## Background
Small assembly shops lift gearboxes, pumps and castings onto benches and machines. A crane hook is slow there, and its load swings. They need a hand-guided, servo-driven lifting manipulator arm that stands on the floor beside the work. We expect to sell 30 a year as a middle-priced product: price matters, but after safety. The maker is a small machine builder with general cutting, forming, welding and assembly shops. Its suppliers cast, forge, extrude, mould, print, coat and make electronics.

## Goals
- Carry 100 kg, tool included, at any radius from 1.5 to 2.0 m, and keep the tool upright.
- Lift at 0.8 m/s or more with full load, following the vertical force of the operator's hand. Sideways moves are by hand.
- Give a stroke of at least 0.9 m, with the bare tool flange coming down to 0.25 m above the floor.
- Swing at least 280° round the stand, and turn the tool at least 280°.
- Offer 600 mm of free grip height for short and tall users.
- Make two full lifts a minute through a shift.

## Constraints
- Withstand 2,060 N downward at the flange during an emergency stop. Stop functions follow EN 60204-1.
- Hold the load if power or any one brake fails. One person must then be able to lower it.
- When parked, resist 80 N sideways at the flange.
- Floor area of stand and controls: 0.7 × 0.8 m. Headroom: 3.4 m. Mass: 520 kg at most. The concrete floor may be drilled.
- Supply: 380 V, 50 Hz, three-phase; lift drive 2.5 kW. There is no compressed air.
- Dry indoor hall; controls to IP 54.
- Tools bolt on with six M6 screws on a 135 mm circle, and plug into a five-pole M12 socket (24 V, 2 A).

The designer's answer:

## What 100 kg at two metres does to the stand

I set the arm out as 198 + 1,000 + 198 + 890 mm, which reaches 2,286 mm from the column axis with the beam level. The payload then puts 981 N × 2.286 m = 2.2 kN m into the stand. The arm's own weight adds about 2.2 kN m by my mass estimate, so the rated moment is 4.4 kN m. In an emergency stop both parts grow 2.1 times, to 9.2 kN m.

| Choice | Option | At the brief's limits | Result |
|---|---|---|---|
| Stand | Ballasted base | 4.4 kN m ÷ 0.35 m = 12.6 kN, or 1.28 t | Over 520 kg |
| | Anchored plate | 9.2 ÷ 0.54 m ÷ 3 anchors = 5.7 kN each in an emergency stop | Chosen; hold in the buyer's concrete to be worked out |
| Lift | Carriage on a mast | Raises about 295 kg: 2.3 kW at 0.8 m/s before losses | Little left of 2.5 kW |
| | Rope hoist on a jib | Load hangs free | Tool not held upright |
| | Parallelogram | Raises the equivalent of 233 kg: 1.8 kW | Chosen |
| Lift drive | Gearmotor on the beam pin | A brake beyond the gearing must hold 2.3 kN m | Loses |
| | Ball-screw cylinder | A brake on the screw holds about 18 N m | Chosen |

The column is a 120 mm tube with a 16 mm wall. The edge of its 40 mm cable hole sees an estimated 28 MPa per kN m: about 260 MPa at 9.2 kN m, and 280 MPa at the drive's limit, against 355 MPa for S355. That covers yield only: swinging the load round reverses the stress, and fatigue at the hole and the welds has still to be worked out.

## A lift that pulls evenly over its stroke

The 1,000 mm beam swings 30° down and 26.7° up, which gives 1,000 × (sin 30° + sin 26.7°) = 949 mm of stroke. A tie rod 200 mm above it keeps the elbow level. The flange is at 700 mm with the beam level, so it travels from 200 to 1,149 mm. A long tool would meet the floor sooner, so its length is entered in the controller, which stops the lift just above the floor.

The beam pin is 2,595 mm above the floor. At the bottom of the stroke the elbow then hangs at 2,595 − 500 − 97 = 1,998 mm; with a column 370 mm shorter it would be at 1.63 m, at head height. A full 30° at the top would put the elbow's encoder at 3.39 m, and an overrun past the 3.4 m of headroom. With that end 51 mm lower, an overrun meets the buffer at 3.38 m.

The cylinder acts 200 mm below the beam pin. At the bottom of the stroke its lever falls to 173 mm, but the load's arm falls from 1,000 to 866 mm, so rod force hardly changes.

- **Thrust:** 2.5 kW at 3,500 rpm is 6.8 N m. Through 21:64 pulleys and a 10 mm lead at 90%, that is 11.8 kN, or 2,350 N m at the beam.
- **Need:** 981 N m for the payload, and an estimated 2,282 N m with the arm. Pulleys of 22:64 would give 2,240 N m, 2% too little. The 3% left over is the tightest margin in the machine.
- **Speed:** 3,500 × 21/64 × 10 mm ÷ 60 = 191 mm/s at the rod, or 0.96 m/s at the flange.

In an emergency stop the rod's offset puts up to 2.28 × 2.1 = 4.8 kN m into the beam. A 120 × 5 mm box takes that at about 59 MPa, against 355 MPa. A bulkhead inside each end keeps the box square when the forearm points sideways and twists it.

## Three swivels moved by hand

| Axis | Must take | Has |
|---|---|---|
| Column, 320° | 80 N × 2.29 m = 183 N m parked; 9.2 kN m tilting in an emergency stop | 250 N m brake; taper bearings 367 mm apart, 25.1 kN each |
| Elbow, 180° | 80 N × 0.89 m = 71 N m parked; about 2.6 kN m tilting in an emergency stop | 250 N m brake; taper bearings 216 mm apart, about 12 kN each |
| Tool, 330° | Hand turning; the flange lies on this axis | Two angular contact bearings, no brake |

With the elbow folded, the tool comes in to 1,300 mm. Polyurethane buffers end each swing. The forearm is a 114.3 × 5 mm tube, clamped in a saddle between two decks. An emergency stop puts about 2.4 kN m into it at the clamp: 2.4 × 10⁶ ÷ 45,000 mm³ = 53 MPa, against 235 MPa for S235.

## A handle that feels only up and down

The grip is an upright bar, 300 mm from the tool axis, with 702 mm free. Three slotted spring discs at each end are stiff sideways and soft vertically, so side pushes go to the brackets and a steady two thirds of the vertical force reaches a piezoelectric sensor. The sensor hangs in disc springs of 490 N/mm. After 0.5 mm the bar meets a lip, which limits the sensor to about 245 N.

Two light barriers run along the bar, one shining up and one down. Both must be broken before the lift follows the hand. The sensor's amplifier is zeroed while no hand is there.

## Holding the load without power

The motor has a 10 N m brake, worth 30 N m at the screw. A second brake of 32 N m sits on the screw itself, so a broken belt doesn't drop the load. The load asks about 18 N m, so either brake holds alone.

After a power cut, a lever opens the screw's brake, and a ratchet on the motor pulley's stub winds the load against the motor's closed brake. Each turn moves the flange 10 × 21/64 × 5 = 16 mm. The stub is 2.40 m above the floor, so a three-tread step with a rail, 0.7 m high, comes with the machine and brings it to 1.70 m above the feet.

## Cables across 320° of swing

The swing is limited, so a slip ring would buy nothing. Motor cable, trunk and earth wire rise inside the column, leave the post by a window and roll between two trays. Service loops cross the beam's hinges. The handle cable runs through the forearm and the hollow tool spindle. A board on the beam fuses and switches the swivel and screw brakes; one in the handle reads the sensors and feeds the tool socket.

## Pieces for thirty machines a year

Thirty sets don't repay moulds or casting patterns, so shapes come from plate, tube, bar and bought profiles.

| Pieces | Material | Process and what it asks |
|---|---|---|
| Base plate, lid, gussets | S235 | Laser-cut flat plates, welded |
| Column, post | S355 | Sawn tube; turned hollow bar with a weld bevel |
| Shoulder plates | S235 | Plasma-cut; only seats and joining edges milled |
| Beam, lugs, tie tube | S355 | Sawn and laser-cut; lug bores reamed after welding |
| Elbow plates, decks, saddle | Aluminium 6061-T6 | Milled; each kilogram here costs 9.8 N m of lift |
| Forearm; spindle | S235; S355 | Mandrel bend of 320 mm radius; turned |
| Elbow shaft, pins | 42CrMo4 | Turned; shaft seats ground |
| Cylinder barrel | Aluminium 6063-T6 | Extruded, honed, hard anodised |
| Piston rod | 42CrMo4 | Turned, ground, hard chromed |
| Handle tube; brackets; bar | S235; 6061-T6; stainless 304 | Sawn and turned; laser-cut and milled; sawn |
| Cabinet, beam cover | Steel DC01 | Laser-cut and folded |
| Cable trays, inlet box | PA12 | Powder printing, no tooling |

I buy the bearings, pillow blocks, rod ends, ball screw, servo motor, brakes, encoders, belt drive, sensors and cabinet units, and the step for hand winding, which the model doesn't have.

## Building and servicing it

1. Weld and coat the stand, anchor it plumb and hang the cabinet.
2. Fit the lower bearing, ring plate and stop collar over the post, then screw on its stub. Lower the shoulder yoke over it, and add the upper bearing, nut and brake.
3. Bolt on the beam, then the bench-built elbow. Its deck dowel holes are reamed with the set screwed together.
4. Pin in the tie rod and cylinder, and clamp the forearm.
5. Press the tool bearings into their housing on the bench. Slide it onto the spindle, then fit the handle.
6. Pull the cables, test the stops and hang the test weights.

Belt tension is set by two draw screws and checked through side windows. With the beam level, the ball nut is greased through a plug under the barrel.

## Checked against the brief

| Target | Verdict |
|---|---|
| 100 kg | To be tested: 2,350 N m against an estimated 2,282 N m |
| Radius 1.5–2.0 m, tool upright | Met: 1.30–2.29 m level, and still 2.15 m at the bottom of the stroke |
| 0.8 m/s | 0.96 m/s by calculation; to be tested with full load |
| Follows vertical hand force | To be tested |
| Stroke 0.9 m, flange at 0.25 m | Met: 0.95 m, down to 0.20 m |
| Swings of 280° | Met: 320° and 330° |
| Grip 600 mm | Met: 702 mm |
| Two lifts a minute | Lowering returns 2,282 N m × 0.949 × 2 ÷ 60 s = 72 W; I allow 90 W, on a 200 W resistor; motor and cabinet heat to be tested, and the life of screw, thrust bearings and belt to be calculated |
| 2,060 N, EN 60204-1 | Main sections calculated; joints and stop sequence to be tested; the handle's red button must become a mushroom-head emergency stop on yellow |
| Holding and lowering | Either brake holds by calculation; one-person lowering to be tested |
| 80 N parked | Met by calculation: 109 N at full reach |
| Floor area 0.7 × 0.8 m | Met: 0.63 × 0.72 m |
| Headroom 3.4 m | Met in normal travel: 3.34 m with the beam fully up. An overrun meets the buffer at 3.38 m, and each millimetre of squeeze adds 5 mm, so the buffer must be sized to give less than 4 mm |
| 520 kg | To be weighed: 436 kg budgeted, up to 500 kg with the heavy stand walls |
| Supply, tool interface | Met: 380 V three-phase, 2.5 kW motor, no air; six 6.6 mm holes on 135 mm, five-pole M12 socket for 24 V, 2 A |
| IP 54 controls | Cabinet to be tested; the handle's panel and the beam's board have no gaskets in the model, and need them; the handle tube is open at its foot, and needs a plug |
| Middle price | Not costed; parts and hours must be priced before release |

These weak spots stay open, and the single load path must change before release:
- The lift has only 68 N m to spare, or 7 kg at the flange. Any added arm weight beyond that comes off the payload, so if the weighed arm exceeds it, the arm must be lightened or the motor pulley made smaller.
- Screw and nut are a single load path, so the need for a second hold on the load is missed here. A safety nut must run unloaded beside the ball nut and catch the piston if the balls fail; its room in the barrel and the screw's own fatigue strength have still to be worked out, and the model doesn't have it yet.
- The tool swivel has no brake. I must ask the buyer whether a parked tool may turn freely.
- The travel limit for a long tool is only as good as the length that is entered. The controller must get a slow first descent that checks it.

design.py (build123d, millimetres) builds the pieces and their assembly, and ends with product, the parts list, where each made piece names the folder of its shop programs. Its other words: bodies: what moves as one, the first standing still; joins: how the copies of a body hold; joints: a tree, each at 0 in the pose drawn; holds_by: the pair that keeps a setting, or hand, or load; stops: copies that meet at the end of a range; loops: pins that close a linkage; couples: gears, screws, belts and cables; cables: drawn only; order: each copy with the way it comes from, and how far; show: about six seconds of the product at work; stands: false if it is held, hung or bolted down; mounted: what a wall, door or bench holds; yearly: how many are made in a year; spec: the ratings, loads, sizes and flows of such a product; drives: what moves each axis; tools: tool points with their payload; unit: two parts of one bought reducer or screw; tolerances: datums, sizes and fits that matter, by piece. Part 1 of 5:

FILE: design.py
"""Hand-guided lifting manipulator for 100 kg on a floor column: three swivels and a parallelogram that a servo cylinder raises."""
import functools
import math

from build123d import *


# ---- Axes. Heights on the arm count from the beam pins.
PIN_Z, PIN_X, BEAM_SPAN = 2595, 198, 1000
ELBOW_X = 2 * PIN_X + BEAM_SPAN
TIE_Z, CYLINDER_Z, TRUNNION_X, LUG_X = 200, -200, 192, 793
FOREARM_X, FOREARM_Y, FOREARM_Z, FOREARM_DROP = 867, -200, 40, 1935
AXIS1_SWING, LIFT_SWING, AXIS3_SWING = 160, (-30, 26.7), 165  # the lift's upper end keeps an overrun within the headroom
ELBOW_ANGLE, ELBOW_RIGHT, ELBOW_LEFT = -50, -52, 128

# ---- Stand
BASE_X, BASE_Y, BASE_T = 600, 720, 15
ANCHORS, ANCHOR_HOLE = [(x, y) for x in (-240, 240) for y in (-310, 0, 310)], 18
PEDESTAL_D, PEDESTAL_WALL, PEDESTAL_TOP, LID_D, LID_T, LID_HOLE = 300, 8, 850, 286, 25, 80  # the lid spreads the gussets' load, and leaves an open corner of 7 for its weld
PEDESTAL_L = PEDESTAL_TOP - LID_T - BASE_T
COLUMN_D, COLUMN_WALL, COLUMN_TOP = 120, 16, 2152  # cold-drawn tube, EN 10305-1, whose bore holds 0.45
GUSSET_T, GUSSET_H, GUSSET_FOOT, GUSSET_TOP, GUSSET_ANGLES = 10, 250, 82, 26, (30, 150, 270)
INLET_Z, INLET_W, INLET_H, INLET_FACE, INLET_WALL, INLET_LUG_Z = 305, 190, 120, 182, 3, 69
INLET_WINDOW, INLET_WINDOW_Y, SOCKET_X, SOCKET_D = (70, 36), 20, 158, 25

# ---- Cabinet
CABINET_W, CABINET_H, CABINET_DEPTH, CABINET_X, CABINET_Z = 500, 600, 250, 70, 1410
SHEET, DOOR_LIP, FRAME_T, FRAME_W, GASKET_T, GASKET_GAP = 1.5, 20, 3, 15, 6, 4
SHELL_W, SHELL_H = CABINET_W - 4 * SHEET, CABINET_H - 6 * SHEET
SHELL_DEPTH = CABINET_DEPTH - SHEET - GASKET_GAP - FRAME_T
RAIL_H, RAIL_DEPTH, RAIL_WALL, RAIL_Z, RAIL_SCREW_X = 40, 30, 4, 270, 190
RAIL_SCREWS = [(x, y) for x in (-RAIL_SCREW_X, RAIL_SCREW_X) for y in (-RAIL_Z, RAIL_Z)]
LOCK_X, LOCK_HEAD, LOCK_SHOULDER, LOCK_TAB = -185, 18, 12, 80
MAIN_SWITCH_AT, MAIN_SWITCH_L = (SHELL_W / 2, -130, 130), 50
HINGE_Y, HINGE_Z, HINGE_LEAF, HINGE_PITCH = 200, CABINET_DEPTH - DOOR_LIP - 2, 10, 15
ENTRY_Y, ENTRY_D, MAINS_CABLE = -170, 40, (10, -11)  # the mains cable across, and where it passes the entry
BACKPLATE_W, BACKPLATE_H, BACKPLATE_T, BACKPLATE_GAP = 406, 560, 2, 12
DIN_X, DIN_L, DIN_Y, DIN_H = 50, 300, (170, -20), 7.5  # top hat rail 35, EN 60715
DRIVE_AT, DRIVE_SIZE, STORE_AT, STORE_SIZE = (-160, 110), (75, 230, 170), (-145, -180), (64, 124, 110)  # the store bridges the 24 V through a stop
RESISTOR_AT, RESISTOR_SIZE, RESISTOR_GAP = (170, 20), (60, 220, 50), 10  # outside, on the cabinet's back
RESISTOR_GLAND_AT, RESISTOR_GLAND_D, RESISTOR_CABLE = (224, -235), 16, 8
DIN_UNITS = {  # place along the rail, rail, width, height, depth
    "controller": (-20, 0, 100, 100, 90), "supply": (75, 0, 65, 124, 110), "relay": (135, 0, 45, 100, 110), "fuses": (175, 0, 27, 90, 90),
    "contactor 2": (-45, 1, 45, 78, 90), "contactor 1": (10, 1, 45, 78, 90), "breaker": (75, 1, 54, 86, 72), "terminals": (145, 1, 60, 60, 48)}
PANEL_SCREWS = ([(DIN_X + x, y) for y in DIN_Y for x in (-DIN_L / 2 + 12, DIN_L / 2 - 12)],
                [(x, y + way * (size[1] / 2 + 8)) for (x, y), size in ((DRIVE_AT, DRIVE_SIZE), (STORE_AT, STORE_SIZE)) for way in (-1, 1)])
RESISTOR_STUDS = [(RESISTOR_AT[0], RESISTOR_AT[1] + way * (RESISTOR_SIZE[1] / 2 + 8)) for way in (-1, 1)]
EARTH_AT, SHELL_EARTH, DOOR_EARTH, PEDESTAL_EARTH_Z = (150, -200), (222, -205), (195, -200), INLET_Z - 47
BACKPLATE_NUTS = [*PANEL_SCREWS[0], *PANEL_SCREWS[1], EARTH_AT]

# ---- Yokes
PLATE_X, PLATE_T, PLATE_W, PLATE_TOP, PLATE_TOP_W, PLATE_SLOPE_Z = 119, 30, 252, 244, 60, 170
SHOULDER_BOTTOM, ELBOW_BOTTOM = -262, -97
RING_R, RING_T, UPPER_RING_Z, LOWER_RING_Z = 110, 35, 130, -228
CHEEK_R, CHEEK_T, TOP_CHEEK_Z, BOTTOM_CHEEK_Z = 95, 30, 137, -87
SIX_SCREWS, FOUR_SCREWS, INNER_SCREWS, DOWELS = (-110, -73, -35, 35, 73, 110), (-110, -35, 35, 110), (-73, -35, 35, 73), (-18, 18)
DOWEL_SLIP_D = 8.03  # the dowels are tight in the level plates, and slip through the upright ones
SHOULDER_ROWS = ((UPPER_RING_Z + RING_T / 2, SIX_SCREWS), (LOWER_RING_Z + RING_T / 2, FOUR_SCREWS))
ELBOW_ROWS = ((TOP_CHEEK_Z + CHEEK_T / 2, FOUR_SCREWS), (BOTTOM_CHEEK_Z + CHEEK_T / 2, INNER_SCREWS))
BRACE_T, BRACE_Y, BRACE_TOE, BRACE_H, BRACE_SCREW_X, BRACE_SCREW_Z = 15, 100, 30, 105, 60, -120
MOTOR_HOLE, ELBOW_HOLE, CABLE_HOLE_D = (-84, -138), (-26, 88), 24
YOKE_EARTH, STRAP_EARTH, LID_EARTH = (-105, 0), (70, -115), (52, 60)
FORK_W, FORK_H, FORK_BASE, FORK_R, FORK_SLOT, FORK_DEPTH = 66, 76, 12, 27, 25.2, 60
FORK_SCREWS = [(x, y) for x in (-23, 23) for y in (-25, 25)]
PILLOW_RING, TRUNNION_RING = (49.2, 19), (38.1, 15.9)  # UC208 and UC206: the inner ring's width, and from its plain end to the balls
PILLOW_H, PILLOW_Y, PILLOW_BOLT, PILLOW_FOOT = PIN_X - PLATE_X - PLATE_T, 100, 68.5, 18  # UCP208
PILLOW_FACE, TRUNNION_FACE, COVER_SEAT, BEAD, BEAD_L = 18, 15, 6, 0.5, 3  # the end covers go in so far, and have such a bead
PILLOW_SEAT = PILLOW_Y - PILLOW_RING[0] + PILLOW_RING[1]
PILLOW_BOLTS = [(x, y) for x in (-PILLOW_Y, PILLOW_Y) for y in (-PILLOW_BOLT, PILLOW_BOLT)]
TRUNNION_H, TRUNNION_BOLT, TRUNNION_D, TRUNNION_PLAY, TRUNNION_L, EYE_W = TRUNNION_X - PLATE_X - PLATE_T, 33, 30, 0.03, 176, 100  # UCPA206, on both sides of the cylinder's eye
TRUNNION_Y = EYE_W / 2 + TRUNNION_RING[0] - TRUNNION_RING[1]
TRUNNION_SCREWS = [(x, CYLINDER_Z + y) for x in (-TRUNNION_Y, TRUNNION_Y) for y in (-TRUNNION_BOLT, TRUNNION_BOLT)]

# ---- Axis 1
POST_D, POST_BORE, POST_WAIST, POST_TOP, POST_SPIGOT, POST_BAND = 127, 80, 119.5, 112, 15, 28
WELD_ROOT, POST_STEP, STUB_PLAY, STUB_SKIRT, STUB_FLANGE, STUB_PCD = 91, 110, 0.15, 10, 15, 95
BIG_BEARING, TOP_BEARING, ELBOW_BEARING = (120, 165, 29), (60, 95, 23), (50, 80, 20)  # 32924, 32012, 32010
BIG_SEAL, TOP_SEAL, NILOS_T = (120, 150, 6), (60, 80, 8), 0.5
STOP_Z, STOP_RING_R, STOP_LUG_R, STOP_RING_H = -62, 72, 108, 44
TONGUE_X, TONGUE_T, TONGUE_H, TONGUE_ROOT, PAD_T, PAD_L = 82, 20, 40, 85, 8, 30
STOP_DOWEL, STOP_DOWEL_ANGLES = (16, 30), (45, 135)
RISERS = {"earth": (7, 76, (0, 11)), "motor": (11, 88, (-9, 0)), "trunk": (11, 102, (9, 0))}  # diameter, radius of its lane round the post, place in the cabinet's entry
TRAY_BORE, TRAY_FLOOR, TRAY_H, TRAY_START, TRAY_ARC, TRAY_SCREW_R = 123, 2, 20, 38, 165, 66
SHELF_TOP, SHELF_H, SHELF_BAND, SHELF_START, SHELF_ARC, SHELF_SCREW_ANGLES = UPPER_RING_Z - TRAY_H - 1, 32, 5, -30, 65, (55, 75)
LOOP_ANGLE, LOOP_CLAMP_ANGLE, LOOP_CLAMP_W, LOOP_CLAMP_SCREWS, LANE_CENTRE = 120, 30, 12, (TRAY_SCREW_R, 115), (46, 29)  # the cables turn about that centre into their lanes
LOOP_Z = (STOP_Z + STOP_RING_H / 2 + TRAY_FLOOR + RISERS["motor"][0] / 2, UPPER_RING_Z - TRAY_FLOOR - RISERS["motor"][0] / 2)
LOOP_CLAMP_H, TRUNK_HOLE = UPPER_RING_Z - LOOP_Z[1], (26, LOOP_Z[1])
POST_WINDOW_Y, POST_WINDOW, POST_WINDOW_R = -6, (44, 22), 8
SPACER_H, SPACER_BORE = 22, 100
BRAKE_D, BRAKE_H, BRAKE_PCD, BRAKE_SHAFT, BRAKE_KEY, BRAKE_KEY_Z = 200, 80, 170, 40, (12, 8, 45, 5), 29
BRAKE_HUB, BRAKE_COLLAR, CIRCLIP = (4, 54), 45, (37.5, 1.75, 1.85)  # DIN 471: groove across, ring thick, groove wide
TERMINAL_BOX, TERMINAL_GLAND_Z, TERMINAL_GLAND_SPAN = (30, 26, 18), 12, 40
BRAKE1_Z, BRAKE2_Z = UPPER_RING_Z + RING_T + SPACER_H, TOP_CHEEK_Z + CHEEK_T
BRIDGE_T, ENCODER_D, ENCODER_H, ENCODER_PCD, ENCODER_SHAFT, ENCODER_GRIP = 6, 50, 45, 58, 12, 22
ENCODER_PLAY, ENCODER_SET_Z, ENCODER_SET_ANGLE, TETHER_T = 0.02, 9, 120, 0.4
ENCODER_PLUG_ANGLE, ENCODER_PLUG_R, ENCODER_PLUG_Z = -60, 37, 28

# ---- Beam and tie rod
BEAM_W, BEAM_WALL, BEAM_R, BEAM_END, BEAM_BOSS, BEAM_SHAFT, BEAM_SHAFT_Y = 120, 5, 10, 16, 56, 40, 122
BULKHEAD_X, BULKHEAD_T, BULKHEAD_PLAY, BULKHEAD_CORNER = 34, 5, 0.2, 10  # inside the beam, so far from each pin
LUG_T, LUG_REAR, LUG_KNEE, LUG_R, LUG_PLAY = 12, 562, (697, -150), 35, 0.4
LUG_WEB_T, LUG_WEB_Z = 8, 38  # it closes the lugs' front, down to this height over the pin
COVER_END, COVER_TOP, COVER_BOTTOM, COVER_SCREW_Z, COVER_SCREWS = 75, 114, 36, 43, (120, 500, 880)
COVER_W = BEAM_W + 2 * SHEET
ARM_BOARD, ARM_BOARD_X, ARM_BOARD_POST, BOARD_T, BOARD_CORNER, BOARD_HOLE = (130, 80), 340, 8, 1.6, 4, 3.2
ARM_BOARD_HOLES = [(x, y) for x in (-60, 60) for y in (-35, 35)]
ARM_PLUGS = {"trunk": (-55, 13), "signals": (-55, -16), "handle": (55, -8), "brake 1": (-43, 19), "brake 2": (43, 19), "encoder 1": (-44, 34), "encoder 2": (44, 34),
             "screw brake": (-41, -20), "limit 1": (-47, -34), "limit 2": (-35, -34)}
PEG_HOLE, PEG_REACH, PEG_PITCH = 3, 5.82, 7.7  # of a lying Micro-Fit 3.0 socket with 10 poles, from the middle of its pins
BOARD_Z, PLUG_Z = BEAM_W / 2 + ARM_BOARD_POST + BOARD_T, 107
CABLE_LANES, HANDLE_CABLE = {"brake": (36, 4.5), "encoder": (44, 4.5)}, 9  # place across the beam, diameter
CYLINDER_LEADS = {"screw brake": (-2.5, 0, 6), "limit 1": (3.5, -2, 2.5), "limit 2": (3.5, 2, 2.5)}  # place in their gland, diameter
GLAND_X, GLAND_Z, GLAND_D, SERVICE_LOOP = {"leads": 108, "trunk": 150, "handle": 850}, 92, 20, 185  # in the cover's far side, and how far the cables loop out there
LUG_SPACER_L = (BEAM_W - FORK_SLOT) / 2 - LUG_T - LUG_PLAY
PIN_D, PIN_PLAY, PIN_HEAD, PIN_CAP_T = 25, 0.04, 42, 8
ROD_END_L, ROD_END_R, BALL_W, BALL_R, STUD_D, STUD_PITCH, STUD_L, JAM_NUT = 65, 29, 25, 18, 20, 1.5, 38, 10
TIE_D, TIE_WALL, TIE_COLLAR, TIE_SPIGOT = 33.7, 3, 15, 25
TIE_START = ROD_END_L + JAM_NUT

# ---- Cylinder: z runs from the trunnion along the rod
EYE_R, EYE_FOOT, EYE_FLANGE, CASE_LID_Z, CASE_LID_T = 28, 104, 14, 45, 12
EYE_SCREWS = [(x, y) for x in (-36, 36) for y in (-42, 42)]
CASE_Z, CASE_L, CASE_WALL, CASE_H, CASE_LEFT, CASE_RIGHT, CASE_ROOM = CASE_LID_Z + CASE_LID_T, 91, 14, 160, -206, 72, 116
CASE_SCREWS = [(x, y) for x in (-180, -105, -30, 46) for y in (-69, 69)]
CASE_DOWEL, CASE_DOWELS, CASE_DOWEL_PLAY = (6, 20), [(-142, 69), (8, -69)], 0.2  # the play is the first one's, in the lid
CASE_COVER_T, CASE_COVER_SCREWS, CASE_WINDOW = 2, [(x, y) for x in (-22, 22) for y in (-70, 70)], (40, 70)
MOTOR_X, MOTOR_W, MOTOR_L, MOTOR_PILOT, MOTOR_PCD, MOTOR_SHAFT, MOTOR_FLANGE = -129.2, 104, 201, 95, 115, 19, 12
MOTOR_SLIDE, STRIP_W, STRIP_T, STRIP_REACH, DRAW_SINK = (-1, 3), 16, 8, 58, 7  # outward to tension the belt, inward to take it off
BELT_PITCH, BELT_W, BELT_BACK, PULLEY_W, SMALL_TEETH, BIG_TEETH = 5, 25, 1.7, 30, 21, 64  # HTD 5M
BLOCK_Z, BLOCK_L, BARREL_L, BARREL_W, BARREL_BORE, SPIGOT_L = CASE_Z + CASE_L, 55, 309, 104, 80, 5
SPIGOT_PLAY, GUIDE_PLAY = 0.08, 0.12  # in the honed bore, which its anodising narrows by 0.04
BARREL_SCREWS = [(x, y) for x in (-36, 36) for y in (-36, 36)]  # the bolt square of ISO 15552, size 80
CAP_Z, CAP_W, CAP_L, CAP_SEAT, NOSE_D, NOSE_L = BLOCK_Z + BLOCK_L + BARREL_L, 110, 46, 30, 70, 24
CAP_SPIGOT = 16  # it carries the front buffer back to the lift's upper end
PULLEY_Z = BLOCK_Z - CASE_WALL - 2 - PULLEY_W
SCREW_D, SCREW_LEAD, SCREW_START, SCREW_END, PULLEY_SEAT, SCREW_BEARING = 25, 10, 62, 526, 16, (20, 52, 15)
SCREW_PILOT = 4  # the rear bearing stands out of its block by this, and centres the belt housing
SCREW_BEARING_Z = BLOCK_Z - SCREW_PILOT
HOLD_D, HOLD_H, HOLD_PCD, HOLD_PILOT, HOLD_ENCODER, LEAD_GLAND_D = 110, 36, 96, (50, 2), (70, 7), 12  # the brake on the screw
RELEASE_AT, RELEASE_LEVER, RELEASE_L, RELEASE_SLOT = (57, -22, 31), (16, 10, 8), 80, (14, 7)  # its hand release
WINDER_L, WINDER_HEX, WINDER_HUB, WINDER_KEY, WINDER_KEY_Z, WINDER_PLUG = 42, (13, 18), (30, 14), (6, 6, 14, 3.5), 33, 25  # for winding the lift by hand
WINDER_Z = PULLEY_Z + 4 - WINDER_L
NUT_Z, NUT_D, NUT_L, NUT_FLANGE, NUT_RIM, NUT_FLATS, NUT_PCD = 328, 40, 85, 12, 62, 48, 51  # SFU2510-4, DIN 69051 form B
GREASE_ANGLE, NUT_ANGLE, HEAD_ROOM = -90, -112.5, (64, 7)  # the nut's nipple looks down; the recess for its screws' heads
PISTON_L, PISTON_SHOULDER, PISTON_D, PISTON_THREAD, PISTON_THREAD_L, GUIDE_D, GUIDE_Z, GUIDE_L = 88, 51, 78, 36, 14, 76.8, 34, 15
PISTON_KEY, PISTON_KEY_Z, PISTON_KEY_ANGLES = (10, 8, 28, 4), 18, (0, 180)
LIMIT_TRAVEL, RAM_TRAVEL = (-102, 91), (-115, 97)  # to the switches and to the buffers; the lift takes 101 down and 90 up. At full speed the drive stops in 10 downward and 3 upward
MAGNET, MAGNET_Z, MAGNET_ANGLE, MAGNET_SINK, BREATHER_Z = (10, 4), 18, 27, 4.5, 49
ROD_D, ROD_GROUND, ROD_BORE, ROD_BORE_L, BUSH, WIPER = 50, 49.92, 28, 236, (50.05, 56, 32), (49.9, 60, 7)  # the chrome brings the rod to 49.96, f7
CYLINDER_L = PIN_X + LUG_X - TRUNNION_X
ROD_Z = NUT_Z + NUT_FLANGE + PISTON_L
ROD_L = CYLINDER_L - TIE_START - ROD_Z
GROOVE_W, GROOVE_MOUTH, GROOVE_DEPTH, GROOVE_LIP, GROOVE_AT = 6.5, 5, 6.5, 1.5, 24

# ---- Elbow housing and forearm
HUB_D, DECK_T, DECK_R, DECK_GAP, DECK_PCD, DECK_BORE, WASHER_T = 90, 20, 70, 150, 72, 50.06, 2.5
CLAMP_X, CLAMP_L, CLAMP_GAP, CLAMP_R, CLAMP_SEAT, SADDLE_W = 40, 90, 1, 88, 32, 80  # ahead of axis 2, so that the tube's end clears the elbow plate all through the swing
CLAMP_SCREWS = [(y, z) for y in (-65, 65) for z in (15, 45, 75)]
SADDLE_SCREWS, SADDLE_DOWELS = [(x, z) for x in (42, 66) for z in (18, 72)], [(x, CLAMP_L / 2) for x in (42, 66)]
DECK_DOWEL, DECK_DOWEL_IN = (10, 30), 14  # they carry the forearm's moment from saddle to decks to shaft; their holes are drilled and reamed through the bolted set
ELBOW_STOP_R, ELBOW_STOP_ANGLE, BEARING_CAP_D, BEARING_CAP_T, BEARING_CAP_PCD = 120, 138, 112, 6, 94
SLEEVE_D, SLEEVE_L, SHIM_T = 36, 24, 0.5  # the shim is chosen to preload the bearings
TUBE_D, FOREARM_WALL, BEND_R, PLUG_T = 114.3, 5, 320, 3
TUBE_PLAY = 0.9  # what tube as it is sold may be over or under in diameter, EN 10217-1; its bore strays twice as far

# ---- Axis 3 and handle: z counts from the tool flange
FLANGE_D, FLANGE_T, FLANGE_PCD, FLANGE_HOLE, HANDLE_WALL = 160, 10, 135, 6.6, 4
BAR_X, BAR_D, BAR_WALL, BAR_FREE, END_L, END_D, END_PCD = 300, 35, 2, 702, 46, 56, 44
RING_Z, BRACKET_RING_T, BRACKET_R, BRACKET_PCD, LOWER_BRACKET_T, UPPER_BRACKET_T = 58, 6, 72, 132, 10, 20
BAR_Z = RING_Z + BRACKET_RING_T + LOWER_BRACKET_T
UPPER_BRACKET_Z = BAR_Z + 2 * END_L + BAR_FREE
HANDLE_L = UPPER_BRACKET_Z + UPPER_BRACKET_T
SWIVEL_SCREWS, WIRE_W, WIRE_DEPTH, WIRE_END, WIRE_COVER = (90, 135, 180, 225, 270), 12, 10, BAR_X - 12, (74, 270, 30)
WIRE_HOLE_D, WIRE_D, WIRE_COVER_SCREWS = 10, 2, [(x, y) for x in (90, 250) for y in (-10.5, 10.5)]
LOWER_WIRE_DEPTH, LOWER_WIRE_WINDOW, WIRE_GROMMET = 6, (BAR_X - 21.5, 10), (7, 5)  # the window's middle and length; the grommet's bore and length
WIRE_HOLE_Z = (RING_Z + BRACKET_RING_T + 4.5, UPPER_BRACKET_Z + WIRE_DEPTH / 2)
SENSOR_D, SENSOR_L, SENSOR_WEB, SENSOR_SLEEVE, BAR_PLUG_L, BAR_PLUG_HEAD = 16, 16, 7, 8, 20, 2
SENSOR_SPRING = (8.2, 16, 0.6, 5, 4.5)  # DIN 2093 B 16: bore, across, thick, discs in series, and their fitted length; free, it is 5.25
EYE_D, EYE_PITCH, EYE_HOLE, EYE_THREAD, EYE_L, EYE_ANGLE = 5, 0.5, 5.2, 10, 30, 12  # the light barriers
END_BASE, END_BORE, END_SCREW_SEAT, FLEXURE_T, FLEXURE_LEAVES, FLEXURE_HUB, FLEXURE_SLOTS = 34, 36, 5, 0.5, 3, 12, (10, 16)
BAR_GAP, LIP_T, LIP_BORE, BAR_SHIM_T, BAR_STOP_D, BAR_STOP_T = 0.5, 3, 14, 1, 28, 2  # the bar's overload stop
NOSE_Z, BAR_PLUG_TOP = END_BASE + FLEXURE_LEAVES * FLEXURE_T, BAR_PLUG_HEAD + LIP_T + 2 * BAR_GAP
BAR_L = UPPER_BRACKET_Z - BAR_Z - 2 * (NOSE_Z + BAR_PLUG_TOP) - BAR_SHIM_T - BAR_STOP_T
SWIVEL_D, SWIVEL_L, SWIVEL_SPIGOT, COLLAR_D, COLLAR_H = 120, 129, 30, 160, 32
SWIVEL_BEARING, SWIVEL_BEARING_Z, SPINDLE_BORE = (40, 80, 18), (24, 99), 22  # 7208
SPINDLE_PLAY = 0.02  # a slip fit: the inner rings slide onto their seats by hand
SWIVEL_STOP_R, SWIVEL_STOP_D, SWIVEL_STOP_DEPTH, SWIVEL_GROOVE = 68, 8, 8, 8.5
SWIVEL_BUFFER_ANGLE = AXIS3_SWING + math.degrees(2 * math.asin((SWIVEL_STOP_D + SWIVEL_GROOVE) / 4 / SWIVEL_STOP_R))
TUBE_SEAT, TOOL_SOCKET_D, TOOL_SOCKET_Z, TOOL_SOCKET_ANGLE, TOOL_NUT = (107.5, 113.2), 16, 36, 210, 19  # the handle tube's ends as turned, inside and outside
GRIP_D, GRIP_T, NOTCH_DEPTH = 82, 8, 21
SWIVEL_COVER, SWIVEL_COVER_Z, SWIVEL_COVER_SCREWS, SIGHT_HOLE = (42, 24), 54, [(-15, 0), (15, 0)], 10
COLLAR_Z = HANDLE_L + SWIVEL_L + 1
SPINDLE_TOP = SWIVEL_L + 15
FOREARM_LEG = FOREARM_DROP - HANDLE_L - SPINDLE_TOP
PANEL_Z, BEZEL, PANEL, PANEL_X, PANEL_T = 477, (235, 86), (217, 68), 62, 2
PANEL_HOLES, BUTTON_Z, BUTTON_HOLE = [(x, y) for x in (-21, 21) for y in (-76, 76)], 26, 22.3  # IEC 60947-5-1
PANEL_WINDOW, HANDLE_BOARD, HANDLE_BOARD_X = (54, 124), (50, 118), 4
HANDLE_BOARD_HOLES = [(x, y) for x in (-19, 19) for y in (-54, 54)]
HANDLE_PLUGS = {"cable": (0, 49), "force": (17, 40), "receiver 1": (-17, 40), "emitter 2": (-17, 33), "emitter 1": (17, -35), "receiver 2": (17, -42),
                "stop": (0, BUTTON_Z), "start": (0, -BUTTON_Z), "tool": (0, -53)}

# ---- Weight hanger and its load
DISC_D, DISC_T, HANGER_D, SPIDER_Z, SPIDER_H, SPIDER_HUB, SPIDER_R, SPIDER_RIB, SPIDER_ANGLE = 156, 6, 36, -240, 58, 54, 118, 15, -33
WEIGHT_D, WEIGHT_T, WEIGHTS, WEIGHT_RIM, WEIGHT_DISH, WEIGHT_SLOT_ANGLE = 506, 41, 6, 16, 5, 190
WEIGHT_NEST = 5
HANGER_L = -SPIDER_Z + WEIGHTS * WEIGHT_T - DISC_T

# ---- Fits
PRESS, SQUEEZE = 0.03, 0.6  # on the diameter: of bearing rings and bushes, which also stand against a shoulder, and of rubber grommets

# ---- Screws: pitch, clearance hole, socket head across, counterbore
PITCH = {3: 0.5, 4: 0.7, 5: 0.8, 6: 1, 8: 1.25, 10: 1.5, 12: 1.75, 14: 2, 16: 2}
CLEAR = {3: 3.4, 4: 4.5, 5: 5.5, 6: 6.6, 8: 9, 10: 11, 12: 13.5, 14: 15.5, 16: 17.5}
HEAD = {3: 5.5, 4: 7, 5: 8.5, 6: 10, 8: 13, 10: 16, 12: 18, 14: 21, 16: 24}
SINK = {4: 8, 6: 11, 8: 15, 10: 18, 14: 24, 16: 26}
CLINCH = {4: (5.4, 7.9, 2), 6: (8.7, 11, 4)}  # hole, body across and high
UP, DOWN = (Align.CENTER, Align.CENTER, Align.MIN), (Align.CENTER, Align.CENTER, Align.MAX)
CUT = Mode.SUBTRACT


def polar(r, angle):
    return r * math.cos(math.radians(angle)), r * math.sin(math.radians(angle))


def around(d, count, start=0):
    return [polar(d / 2, start + 360 * k / count) for k in range(count)]


def facing(point, way, x=None):
    """A place whose z points along way."""
    return Plane(origin=point, x_dir=x, z_dir=way).location


def above(points, z):
    return [Pos(x, y, z) for x, y in points]


def below(points, z):
    return [Pos(x, y, z) * Rot(180, 0, 0) for x, y in points]


def radial(r, z, angles):
    return [Rot(0, 0, a) * Pos(r, 0, z) * Rot(0, 90, 0) for a in angles]


def outline(*corners):
    """A sketch through corners (x, y), or (x, y, radius) where they are rounded."""
    points = [c[:2] for c in corners]
    if sum(a[0] * b[1] - b[0] * a[1] for a, b in zip(points, points[1:] + points[:1])) < 0:
        points.reverse()
    with BuildSketch() as sketch:
        Polygon(*points, align=None)
        for x, y, r in (c for c in corners if len(c) == 3):
            fillet(sketch.vertices().sort_by_distance((x, y, 0))[0], r)
    return sketch.sketch


def half(*corners):
    """Half a section to revolve about Z: corners (diameter, z), or (diameter, z, chamfer)."""
    spots, points = [Vector(c[0] / 2, c[1]) for c in corners], []
    for k, c in enumerate(corners):
        sides = (spots[k - 1], spots[(k + 1) % len(spots)])
        points += [spots[k] + (side - spots[k]).normalized() * c[2] for side in sides] if len(c) == 3 else [spots[k]]
    return Plane.XZ * outline(*[(p.X, p.Y) for p in points])


def tangent(r, point, side):
    """Where a line from point touches the circle of radius r round the origin."""
    return polar(r, math.degrees(math.atan2(point[1], point[0]) + side * math.acos(r / math.hypot(*point))))


def lobe(r, *corners):
    """A circle round the origin, drawn out on tangents to the corners, which run anticlockwise."""
    with BuildSketch() as sketch:
        Circle(r)
        add(outline((0, 0), tangent(r, corners[0], -1), *corners, tangent(r, corners[-1], 1)))
    return sketch.sketch


def sleeve(bore, d, length, edge=0.0):
    with BuildPart() as part:
        revolve(half(*[(a, z, edge) if edge else (a, z) for a, z in ((bore, 0), (d, 0), (d, length), (bore, length))]), Axis.Z)
    return part.part


def sink(places, *corners):
    """Cuts a round hole of this half section at each place; the place's z points out of the work."""
    tool = Solid.revolve(half(*corners).face(), 360, Axis.Z)
    with Locations(*places):
        add(tool, mode=CUT)


def drill(places, d, depth):
    sink(places, (0, 3), (d, 3), (d, -depth), (0, -depth))


def blind(places, d, depth):
    sink(places, (0, 3), (d, 3), (d, -depth), (0, -depth - 0.3 * d))


def fit(places, d, depth, tip=0.0):
    """A hole for a pin, with its lead-in; a blind one ends in a tip of 0.3."""
    sink(places, (0, 0), (d + 1.2, 0), (d, -0.6), (d, -depth), (0, -depth - tip * d))


def tap(places, m, engaged):
    """A blind thread for a screw that goes in so far, with its core hole beyond."""
    core, thread = round(m - PITCH[m] + 0.049, 1), math.ceil(engaged + 2 * PITCH[m])
    hole = thread + math.ceil(2 * PITCH[m])
    sink(places, (0, 3), (m, 3), (m, -thread), (core, -thread), (core, -hole), (0, -hole - 0.3 * core))


def counterbore(places, m, through, depth=None):
    depth = depth or m + 1
    sink(places, (0, 3), (SINK[m], 3), (SINK[m], -depth), (CLEAR[m], -depth), (CLEAR[m], -through), (0, -through))


def countersink(places, m, through):
    sink(places, (0, 1), (2.24 * m + 2.1, 1), (CLEAR[m], (CLEAR[m] - 2.24 * m - 0.1) / 2), (CLEAR[m], -through), (0, -through))


def keyway(d, z, key, angle=0):
    """A closed keyway in a shaft, at that angle from +x, DIN 6885 A."""
    with BuildSketch(Plane.YZ.rotated((0, 0, angle)).offset(d / 2 - key[3])) as slot:
        with Locations((0, z)):
            SlotOverall(key[2], key[0], rotation=90)
    extrude(slot.sketch, key[1], mode=CUT)


def spring_disc(d, bore, radii, thickness):
    """Two pairs of arc slots, crossed: it is stiff in its plane and soft across it."""
    with BuildPart() as part:
        with BuildSketch():
            Circle(d / 2)
            Circle(bore / 2, mode=CUT)
            for r, start in ((radii[0], 15), (radii[0], 195), (radii[1], 100), (radii[1], 280)):
                SlotArc(CenterArc((0, 0), r, start, 180 - 2 * (start % 90), mode=Mode.PRIVATE), 1.5, mode=CUT)
        extrude(amount=thickness)
    return part.part


def sunk(places, m):
    """Where the heads bear in counterbores."""
    return [place * Pos(0, 0, -m - 1) for place in places]


# ================================================================ Standard parts
@functools.cache
def make_cap_screw(m, length):
    with BuildPart() as part:
        revolve(half((0, -length), (m, -length, 0.1 * min(m, 6)), (m, 0), (HEAD[m], 0), (HEAD[m], m, 0.1 * m), (0, m)), Axis.Z)
        with BuildSketch(Plane.XY.offset(m)):
            RegularPolygon(0.4 * m, 6, major_radius=False)
        extrude(amount=-0.55 * m, mode=CUT)
    return part.part


@functools.cache
def make_button_screw(m, length):
    with BuildPart() as part:
        revolve(half((0, -length), (m, -length, 0.1 * m), (m, 0), (1.9 * m, 0), (1.9 * m, 0.1 * m), (1.55 * m, 0.35 * m), (0.9 * m, 0.55 * m), (0, 0.55 * m)), Axis.Z)
        with BuildSketch(Plane.XY.offset(0.55 * m)):
            RegularPolygon(0.3 * m, 6, major_radius=False)
        extrude(amount=-0.35 * m, mode=CUT)
    return part.part


@functools.cache
def make_flat_screw(m, length):
    with BuildPart() as part:
        revolve(half((0, -length), (m, -length, 0.1 * m), (m, -0.62 * m), (2.24 * m, 0), (0, 0)), Axis.Z)
        with BuildSketch():
            RegularPolygon(0.32 * m, 6, major_radius=False)
        extrude(amount=-0.44 * m, mode=CUT)
    return part.part


@functools.cache
def make_set_screw(m, length):
    with BuildPart() as part:
        revolve(half((0, -length), (m, -length, 0.6), (m, 0), (0, 0)), Axis.Z)
        with BuildSketch():
            RegularPolygon(m / 4, 6, major_radius=False)
        extrude(amount=-0.39 * length, mode=CUT)
    return part.part


def make_hex_bolt(m, length, flats, head):
    with BuildPart() as part:
        with BuildSketch():
            RegularPolygon(flats / 2, 6, major_radius=False)
        extrude(amount=head)
        revolve(half((0, -length), (m, -length, 0.6), (m, 0), (0, 0)), Axis.Z)
    return part.part


def make_tapping_screw():
    with BuildPart() as part:
        revolve(half((0, -9.5), (0.6, -9.5), (2.9, -7.2), (2.9, 0), (5.5, 0), (5.5, 2.4, 0.9), (0, 2.4)), Axis.Z)
    return part.part


@functools.cache
def make_hex_nut(m, flats, height):
    with BuildPart() as part:
        with BuildSketch():
            RegularPolygon(flats / 2, 6, major_radius=False)
            Circle(m / 2, mode=CUT)
        extrude(amount=height)
    return part.part


def make_nylon_nut():
    with BuildPart() as part:
        add(make_hex_nut(6, 10, 5.2))
        add(sleeve(6, 9.4, 7))
    return part.part


@functools.cache
def make_clinch_nut(m):
    hole, d, height = CLINCH[m]
    with BuildPart() as part:
        revolve(half((m, -0.9), (hole, -0.9), (hole, 0), (d, 0), (d, height), (m, height)), Axis.Z)
    return part.part


@functools.cache
def make_clinch_stud(m, length):
    with BuildPart() as part:
        revolve(half((0, 0), (m, 0), (m, length, 0.12 * m), (0, length)), Axis.Z)
    return part.part


def make_weld_stud():
    with BuildPart() as part:
        revolve(half((0, 0), (10, 0), (10, 1), (4, 1), (4, 8, 0.4), (0, 8)), Axis.Z)
    return part.part


def make_circlip():
    d, thickness, _ = CIRCLIP
    with BuildPart() as part:
        add(sleeve(d, d + 9, thickness))
        Box(d, 4, 3 * thickness, align=(Align.MAX, Align.CENTER, Align.CENTER), mode=CUT)
    return part.part


def make_lock_nut(m, d, height):
    """Slotted shaft nut, DIN 981."""
    with BuildPart() as part:
        revolve(half((m, 0), (d, 0, 2), (d, height, 0.5), (m, height)), Axis.Z)
        with PolarLocations(d / 2, 4):
            Box(5, d / 10, 2 * height, mode=CUT)
    return part.part


@functools.cache
def make_dowel(d, length):
    with BuildPart() as part:
        revolve(half((0, 0), (d, 0, d / 10), (d, length, d / 10), (0, length)), Axis.Z)
    return part.part


@functools.cache
def make_key(key):
    with BuildPart() as part:
        with BuildSketch(Plane.YZ):
            SlotOverall(key[2], key[0], rotation=90)
        extrude(amount=key[1])
    return part.part


@functools.cache
def make_inner_ring(size, slant):
    """With its rollers or balls; the ring is the wider at z = 0."""
    bore, d, width = size
    with BuildPart() as part:
        revolve(half((bore, 0, 1), ((bore + d) / 2 + slant, 0), ((bore + d) / 2 - slant, width), (bore, width, 1)), Axis.Z)
    return part.part


@functools.cache
def make_outer_ring(size, slant):
    bore, d, width = size
    with BuildPart() as part:
        revolve(half(((bore + d) / 2 + slant + 0.1, 0), (d, 0, 1), (d, width, 1), ((bore + d) / 2 - slant + 0.1, width)), Axis.Z)
    return part.part


def make_gland(d, *cables):
    """Its seal has a hole (x, y, diameter) for each cable."""
    with BuildPart() as part:
        with BuildSketch():
            RegularPolygon(d / 2 + 2, 6, major_radius=False)
        extrude(amount=4)
        revolve(half((0, -8), (d, -8, 0.5), (d, 6), (d + 4, 6), (d + 4, d + 6, 3), (0, d + 6)), Axis.Z)
        for x, y, across in cables:
            drill([Pos(x, y, d + 6)], across, d + 15)
    return part.part


def make_lip_seal(size):
    bore, d, width = size
    with BuildPart() as part:
        revolve(half((d, 0), (d, width), (bore + 2, width), (bore, 2), (bore, 1), (bore + 3, 1), (bore + 5, width - 2), (d - 3, width - 2), (d - 3, 0)), Axis.Z)
    return part.part


# ================================================================ Stand
def make_base_plate():
    with BuildPart() as part:
        with BuildSketch():
            RectangleRounded(BASE_X, BASE_Y, 5)
            Circle(LID_HOLE / 2, mode=CUT)  # drain and vent
            with Locations(*ANCHORS):
                Circle(ANCHOR_HOLE / 2, mode=CUT)
        extrude(amount=BASE_T)
    return part.part


def make_anchor():
    """An M16 anchor with washer and capped nut; the 125 that it goes into the floor are left off"""
    with BuildPart() as part:
        revolve(half((0, -BASE_T), (16, -BASE_T), (16, 0), (36, 0), (36, 3), (34, 3), (34, 20, 6), (0, 20)), Axis.Z)
    return part.part


INLET_LUGS = [facing((PEDESTAL_D / 2, 0, z), (1, 0, 0)) for z in (-INLET_LUG_Z, INLET_LUG_Z)]


def make_pedestal():
    with BuildPart() as part:
        add(sleeve(PEDESTAL_D - 2 * PEDESTAL_WALL, PEDESTAL_D, PEDESTAL_L))
        with BuildSketch(Plane.YZ):
            with Locations((INLET_WINDOW_Y, INLET_Z - BASE_T)):
                RectangleRounded(*INLET_WINDOW, 10)
        extrude(amount=PEDESTAL_D, mode=CUT)
        drill([Pos(0, 0, INLET_Z - BASE_T) * lug for lug in INLET_LUGS], 5, 2 * PEDESTAL_WALL)
        drill(radial(PEDESTAL_D / 2, PEDESTAL_EARTH_Z - BASE_T, [0]), 4, 2 * PEDESTAL_WALL)
    return part.part


def make_pedestal_lid():
    with BuildPart() as part:
        with BuildSketch():
            Circle(LID_D / 2)
            Circle(LID_HOLE / 2, mode=CUT)
        extrude(amount=LID_T)
    return part.part


def make_column():
    """The edge of the cable hole bears 28 MPa a kN m: 123 under the rated load at full reach, and 280 at the drive's limit."""
    with BuildPart() as part:
        add(sleeve(COLUMN_D - 2 * COLUMN_WALL, COLUMN_D, COLUMN_TOP - PEDESTAL_TOP))
        drill(radial(COLUMN_D / 2, CABINET_Z + ENTRY_Y - PEDESTAL_TOP, [0]), ENTRY_D, COLUMN_D / 2)
    return part.part


def make_gusset():
    with BuildPart() as part:
        extrude(outline((0, 0), (GUSSET_FOOT, 0), (GUSSET_FOOT, 8), (GUSSET_TOP, GUSSET_H), (0, GUSSET_H)), GUSSET_T)
    return part.part


def make_inlet_box():
    with BuildPart() as part:
        with Locations((INLET_FACE - 35, 0, 0)):
            Box(70, INLET_W, INLET_H)
        fillet(part.edges().group_by(Axis.X)[-1], 3)
        with Locations((INLET_FACE - 35 - INLET_WALL, 0, 0)):
            Box(70, INLET_W - 2 * INLET_WALL, INLET_H - 2 * INLET_WALL, mode=CUT)
        for way in (-1, 1):
            with Locations((PEDESTAL_D / 2, 0, way * INLET_LUG_Z)):
                Box(20, 22, 2 * INLET_LUG_Z - INLET_H)
        Cylinder(PEDESTAL_D / 2, 2 * INLET_H, mode=CUT)
        drill([lug * Pos(0, 0, 10) for lug in INLET_LUGS], CLEAR[5], 12)
        drill([facing((SOCKET_X, INLET_W / 2, 0), (0, 1, 0))], SOCKET_D + 0.4, INLET_WALL + 1)
    return part.part


def make_inlet_socket():
    with BuildPart() as part:
        revolve(half((0, -12), (SOCKET_D, -12), (SOCKET_D, 0), (32, 0), (32, 4), (24, 4), (24, 20), (20, 20), (20, 8), (0, 8)), Axis.Z)
    return part.part


# ================================================================ Cabinet: x across, y up, z out from its back
def make_cabinet_rail():
    with BuildPart() as part:
        Box(SHELL_W, RAIL_H, RAIL_DEPTH, align=UP)
        with Locations((0, 0, RAIL_WALL)):
            Box(SHELL_W, RAIL_H - 2 * RAIL_WALL, RAIL_DEPTH, align=UP, mode=CUT)
        with Locations((0, 0, CABINET_X)):
            Cylinder(COLUMN_D / 2, RAIL_H, rotation=(90, 0, 0), mode=CUT)
        drill(below([(-RAIL_SCREW_X, 0), (RAIL_SCREW_X, 0)], 0), CLEAR[6], RAIL_WALL)
    return part.part


def channel(width, depth):
    """A U of sheet, open toward +y, bent at a radius of its thickness."""
    with BuildSketch() as sketch:
        for inset, mode in ((0, Mode.ADD), (SHEET, CUT)):
            x, r = width / 2 - inset, 2 * SHEET - inset
            add(outline((-x, inset, r), (x, inset, r), (x, depth), (-x, depth)), mode=mode)
    return sketch.sketch


def hinge_holes(width, z):
    return [facing((width / 2, y + step, z), (1, 0, 0)) for y in (-HINGE_Y, HINGE_Y) for step in (-HINGE_PITCH, HINGE_PITCH)]


def make_cabinet_shell():
    with BuildPart() as part:
        extrude(Plane.XZ * channel(SHELL_W, SHELL_DEPTH), SHELL_H / 2, both=True)
        drill(above(RAIL_SCREWS, SHEET), CLEAR[6], SHEET)
        drill([Pos(0, ENTRY_Y, SHEET)], ENTRY_D, SHEET)
        drill(above(RESISTOR_STUDS, SHEET), 4, SHEET)
        drill(above([RESISTOR_GLAND_AT], SHEET), RESISTOR_GLAND_D + 0.4, SHEET)
        drill(hinge_holes(SHELL_W, HINGE_Z - HINGE_LEAF), 3, SHEET)
        drill([facing(MAIN_SWITCH_AT, (1, 0, 0))], BUTTON_HOLE, SHEET)
    return part.part


def make_cabinet_roof():
    with BuildPart() as part:
        extrude(outline((-SHELL_W / 2, 0, 2 * SHEET), (SHELL_W / 2, 0, 2 * SHEET), (SHELL_W / 2, SHELL_DEPTH), (-SHELL_W / 2, SHELL_DEPTH)), SHEET)
    return part.part


def make_door_frame():
    with BuildPart() as part:
        with BuildSketch():
            Rectangle(SHELL_W, SHELL_H + 2 * SHEET)
            RectangleRounded(SHELL_W - 2 * FRAME_W, SHELL_H + 2 * SHEET - 2 * FRAME_W, 5, mode=CUT)
            with Locations((LOCK_X, 0)):
                add(lobe(9, *[(FRAME_W / 2 - SHELL_W / 2 - LOCK_X, way * LOCK_TAB / 2) for way in (1, -1)]))
        extrude(amount=FRAME_T)
        drill([Pos(LOCK_X, 0, FRAME_T)], CLINCH[6][0], FRAME_T)
    return part.part


def make_door_gasket():
    """It sticks to the door, and the frame squeezes it by a third; it stands here at its free thickness"""
    with BuildPart() as part:
        with BuildSketch():
            RectangleRounded(SHELL_W - 4, SHELL_H - 1, 10)
            RectangleRounded(SHELL_W - 20, SHELL_H - 17, 4, mode=CUT)
        extrude(amount=GASKET_T)
    return part.part


def make_door():
    """Its face lies at z = 0 and its lips point up."""
    with BuildPart() as part:
        extrude(Plane.XZ * channel(CABINET_W, DOOR_LIP), CABINET_H / 2 - 2 * SHEET, both=True)
        extrude(Plane.YZ * channel(CABINET_H, DOOR_LIP), CABINET_W / 2 - 2 * SHEET, both=True)
        drill([Pos(LOCK_X, 0, SHEET)], LOCK_SHOULDER + 1, SHEET)
        drill(hinge_holes(CABINET_W, CABINET_DEPTH - HINGE_Z - HINGE_LEAF), 3, SHEET)
    return part.part


def make_door_lock():
    """Its shoulder seats on the frame once the gasket is squeezed."""
    seat = -SHEET - GASKET_GAP
    with BuildPart() as part:
        revolve(half((0, -14), (6, -14), (6, seat), (LOCK_SHOULDER, seat), (LOCK_SHOULDER, 0), (LOCK_HEAD, 0), (LOCK_HEAD, 5, 1.5), (12, 5), (12, 2), (5, 2), (5, 5), (0, 5)), Axis.Z)
    return part.part


def make_hinge_leaf(way):
    """One leaf of a hinge whose pin lies along y: -1 on the shell, 1 on the door."""
    with BuildPart() as part:
        with Locations((-6 - (way < 0) * SHEET, 0, way * (HINGE_LEAF + 1))):
            Box(4 + (way < 0) * 2 * SHEET, 50, 14)
        with Locations(*[(0, y, 0) for y in ((-17, 17) if way < 0 else (0,))]):
            Cylinder(5, 16 if way < 0 else 17.6, rotation=(90, 0, 0))
            with Locations((-4, 0, way * 4)):
                Box(4, 16, 4)
        Cylinder(2.5 + (way > 0) * 0.05, 50, rotation=(90, 0, 0), mode=Mode.ADD if way < 0 else CUT)
        drill([facing((-4, y, way * HINGE_LEAF), (1, 0, 0)) for y in (-HINGE_PITCH, HINGE_PITCH)], CLEAR[3], 8)
    return part.part


def make_backplate():
    with BuildPart() as part:
        with BuildSketch():
            RectangleRounded(BACKPLATE_W, BACKPLATE_H, 5)
            with Locations((0, ENTRY_Y)):
                Circle(ENTRY_D / 2, mode=CUT)
        extrude(amount=BACKPLATE_T)
        drill(above(RAIL_SCREWS, BACKPLATE_T), CLEAR[6], BACKPLATE_T)
        drill(above(BACKPLATE_NUTS, BACKPLATE_T), CLINCH[4][0], BACKPLATE_T)
    return part.part


def make_conduit():
    """A rubber nipple from the column through the cabinet's back and the backplate; its end wall seals and grips the four cables."""
    d, length = ENTRY_D + SQUEEZE, CABINET_X - COLUMN_D / 2 + COLUMN_WALL + 6 + SHEET + BACKPLATE_GAP + BACKPLATE_T
    with BuildPart() as part:
        revolve(half((ENTRY_D - 4, -length), (d, -length, 1), (d, 0), (ENTRY_D + 8, 0), (ENTRY_D + 8, 2), (ENTRY_D - 4, 2), (ENTRY_D - 4, -4), (0, -4), (0, -12), (ENTRY_D - 4, -12)), Axis.Z)
        for across, _, (x, y) in ((MAINS_CABLE[0], 0, (0, MAINS_CABLE[1])), *RISERS.values()):
            drill([Pos(x, y, 0)], across, length)
    return part.part

def make_din_rail():
    with BuildPart() as part:
        hat = [(13.5, 0), (13.5, DIN_H - 1), (17.5, DIN_H - 1), (17.5, DIN_H), (12.5, DIN_H), (12.5, 1)]
        extrude(Plane.YZ * outline(*hat, *[(-y, z) for y, z in reversed(hat)]), DIN_L / 2, both=True)
        drill(above([(x - DIN_X, 0) for x, _ in PANEL_SCREWS[0][:2]], 1), CLEAR[4], 1)
    return part.part


def make_din_unit(name):
    """A housing with terminal steps, whose two catches snap round the rail's edges."""
    _, _, width, height, depth = DIN_UNITS[name]
    with BuildPart() as part:
        foot = [(14, 0), (14, 14), (17.5, 14), (17.5, -1), (16.9, -1), (17.5, -3), (19, -3), (19, 14), (21, 14), (21, 0)]
        side = [(height / 2, 0), (height / 2, depth - 18), (height / 2 - 16, depth - 18), (height / 2 - 16, depth)]
        extrude(Plane.YZ * outline(*foot, *side, *[(-y, z) for y, z in reversed(foot + side)]), width / 2, both=True)
    return part.part


def make_panel_unit(size):
    """A housing on a foot plate that two screws hold."""
    with BuildPart() as part:
        Box(*size, align=UP)
        Box(size[0], size[1] + 32, 2, align=UP)
        with Locations((size[0] / 2, 0, size[2] / 4)), GridLocations(0, 12, 1, size[1] // 12 - 1):
            Box(8, 5, size[2] / 2, mode=CUT)
        drill(above([(0, way * (size[1] / 2 + 8)) for way in (-1, 1)], 2), CLEAR[4], 2)
    return part.part


def make_main_switch():
    with BuildPart() as part:
        with Locations((0, 0, -SHEET)):
            Box(45, 45, MAIN_SWITCH_L, align=DOWN)
            Cylinder(11, 10, align=UP)
            Box(20, 7, 24, align=UP)
    return part.part


def make_earth_lug():
    with BuildPart() as part:
        with BuildSketch():
            add(lobe(5, (18, -3), (18, 3)))
            Circle(2.15, mode=CUT)
        extrude(amount=1)
    return part.part


# ================================================================ Axis 1
POST_FOOT, POST_SHOULDER = COLUMN_TOP - PIN_Z, LOWER_RING_Z - NILOS_T
STUB_SCREWS, STOP_DOWELS = around(STUB_PCD, 8, 22.5), radial(STOP_RING_R, 0, STOP_DOWEL_ANGLES)
TRAY_SCREWS = [polar(TRAY_SCREW_R, TRAY_START + TRAY_ARC / 2 + a) for a in (-55, 55)]
SHELF_SCREWS = radial(POST_WAIST / 2, SHELF_TOP - SHELF_H + 10, SHELF_SCREW_ANGLES)
LOOP_CLAMP_HOLES = [polar(r, LOOP_CLAMP_ANGLE) for r in LOOP_CLAMP_SCREWS]


def window_y(r):
    """Where the cable of the lane with this radius comes out of the post."""
    return LANE_CENTRE[1] + math.hypot(*LANE_CENTRE) - r


def make_post():
    """Its foot is bevelled for a butt weld through the column's whole wall, which the spigot backs. The bead that fills the groove is left off"""
    spigot, band, seat, step = COLUMN_D - 2 * COLUMN_WALL - 1, POST_D - 2, LOWER_RING_Z + RING_T + 2, POST_TOP - STUB_SKIRT - 0.5
    with BuildPart() as part:
        revolve(half((POST_BORE, POST_FOOT - POST_SPIGOT), (spigot, POST_FOOT - POST_SPIGOT, 1), (spigot, POST_FOOT), (WELD_ROOT, POST_FOOT), (band, POST_FOOT + (band - WELD_ROOT) / 2),
                     (band, POST_FOOT + POST_BAND), (POST_D, POST_FOOT + POST_BAND), (POST_D, POST_SHOULDER, 0.5),
                     (BIG_BEARING[0] + PRESS, POST_SHOULDER), (BIG_BEARING[0] + PRESS, seat), (POST_WAIST, seat + 1), (POST_WAIST, step, 1),
                     (POST_STEP - STUB_PLAY, step), (POST_STEP - STUB_PLAY, POST_TOP, 1), (POST_BORE, POST_TOP)), Axis.Z)
        with BuildSketch(Plane.YZ):
            with Locations((POST_WINDOW_Y, LOOP_Z[0])):
                RectangleRounded(*POST_WINDOW, POST_WINDOW_R)
        extrude(amount=POST_D, mode=CUT)
        drill([Pos(0, 0, STOP_Z) * place for place in STOP_DOWELS], STOP_DOWEL[0], STOP_RING_R / 2)
        tap(above(STUB_SCREWS, POST_TOP), 8, 15)
        tap(SHELF_SCREWS, 5, 7)
    return part.part


def make_window_grommet():
    with BuildPart() as part:
        with BuildSketch(Plane.YZ.offset(LANE_CENTRE[0])):
            with Locations((POST_WINDOW_Y, LOOP_Z[0])):
                RectangleRounded(*[size + SQUEEZE for size in POST_WINDOW], POST_WINDOW_R)
            for d, r, _ in RISERS.values():
                with Locations((window_y(r), LOOP_Z[0])):
                    Circle(d / 2, mode=CUT)
        extrude(amount=-12)
    return part.part


def make_cable_tray():
    """One lies on the stop collar and one under the upper ring plate. Each cable rolls from its lane in one to its lane in the other."""
    lanes = [corner for d, r, _ in reversed(RISERS.values()) for floor in [TRAY_FLOOR + (RISERS["motor"][0] - d) / 2]
             for corner in ((2 * r + d + 1, TRAY_H), (2 * r + d + 1, floor), (2 * r - d - 1, floor), (2 * r - d - 1, TRAY_H))]
    wall = lanes[-1][0] - 4
    with BuildPart() as part:
        revolve(Rot(0, 0, TRAY_START) * half((TRAY_BORE, 0), (2 * RING_R, 0), (2 * RING_R, TRAY_H), *lanes, (wall, TRAY_H), (wall, TRAY_FLOOR), (TRAY_BORE, TRAY_FLOOR)), Axis.Z, TRAY_ARC)
        drill(above(TRAY_SCREWS, TRAY_FLOOR), CLEAR[4], TRAY_FLOOR)
    return part.part


def make_cable_shelf():
    """Fixed to the post, close under the upper tray and the clamp, where the loops' bends never come. It carries their upper runs and shuts them in their lanes."""
    band, foot, start = POST_WAIST + 2 * SHELF_BAND, SHELF_TOP - SHELF_H, Rot(0, 0, SHELF_START)
    with BuildPart() as part:
        revolve(start * half((POST_WAIST, SHELF_TOP - 12), (band, SHELF_TOP - 12), (2 * RING_R, SHELF_TOP - 4), (2 * RING_R, SHELF_TOP), (POST_WAIST, SHELF_TOP)), Axis.Z, SHELF_ARC)
        fillet(part.edges().filter_by(GeomType.LINE).group_by(Axis.Z)[-1], 3)
        revolve(start * half((POST_WAIST, foot), (band, foot), (band, SHELF_TOP - 4), (POST_WAIST, SHELF_TOP - 4)), Axis.Z, SHELF_SCREW_ANGLES[1] + 10 - SHELF_START)
        drill([place * Pos(0, 0, SHELF_BAND) for place in SHELF_SCREWS], CLEAR[5], SHELF_BAND + 1)
    return part.part


def make_loop_clamp():
    """Two of these grip the loops' upper ends under the ring plate; their grooves are narrower than the cables."""
    inner, outer = LOOP_CLAMP_SCREWS
    with BuildPart() as part:
        with BuildSketch(), Locations(((inner + outer) / 2, 0)):
            RectangleRounded(outer - inner + 9, LOOP_CLAMP_W, 3)
        extrude(amount=LOOP_CLAMP_H)
        with BuildSketch(Plane.XZ):
            for d, r, _ in RISERS.values():
                with Locations((r, 0)):
                    Circle((d - SQUEEZE) / 2)
        extrude(amount=LOOP_CLAMP_W, both=True, mode=CUT)
        drill([Pos(r, 0, LOOP_CLAMP_H) for r in LOOP_CLAMP_SCREWS], CLEAR[4], LOOP_CLAMP_H)
    return part.part


def brake_end(root, z):
    """The end of a shaft that carries the brake's rotor and drives the encoder; z is the brake's foot."""
    d, (low, high), step, tip = BRAKE_SHAFT - 0.02, (z + h for h in BRAKE_HUB), z + BRAKE_H - 5, z + BRAKE_H + BRIDGE_T + ENCODER_GRIP
    groove = (d, high), (CIRCLIP[0], high), (CIRCLIP[0], high + CIRCLIP[2]), (d, high + CIRCLIP[2])
    return (BRAKE_COLLAR, root), (BRAKE_COLLAR, low, 0.5), (d, low), *groove, (d, step, 1), (ENCODER_SHAFT - ENCODER_PLAY, step), (ENCODER_SHAFT - ENCODER_PLAY, tip, 0.5), (0, tip)


STUB_THREAD = (UPPER_RING_Z + RING_T, UPPER_RING_Z + RING_T + 14)


def make_post_stub():
    """Its skirt centres on the post's turned step and eight screws hold it down, so that no weld lies between the two bearing seats."""
    d, (low, high), flange, skirt = TOP_BEARING[0], STUB_THREAD, POST_TOP + STUB_FLANGE, POST_TOP - STUB_SKIRT
    with BuildPart() as part:
        revolve(half((0, POST_TOP), (POST_STEP, POST_TOP), (POST_STEP, skirt, 0.6), (POST_WAIST, skirt, 0.5), (POST_WAIST, flange, 1), (d, flange),
                     (d, low - 4), (d - 3, low - 4), (d - 3, low), (d, low), (d, high, 1.5), *brake_end(high, BRAKE1_Z)), Axis.Z)
        keyway(BRAKE_SHAFT, BRAKE1_Z + BRAKE_KEY_Z, BRAKE_KEY)
        countersink(above(STUB_SCREWS, flange), 8, STUB_FLANGE)
    return part.part
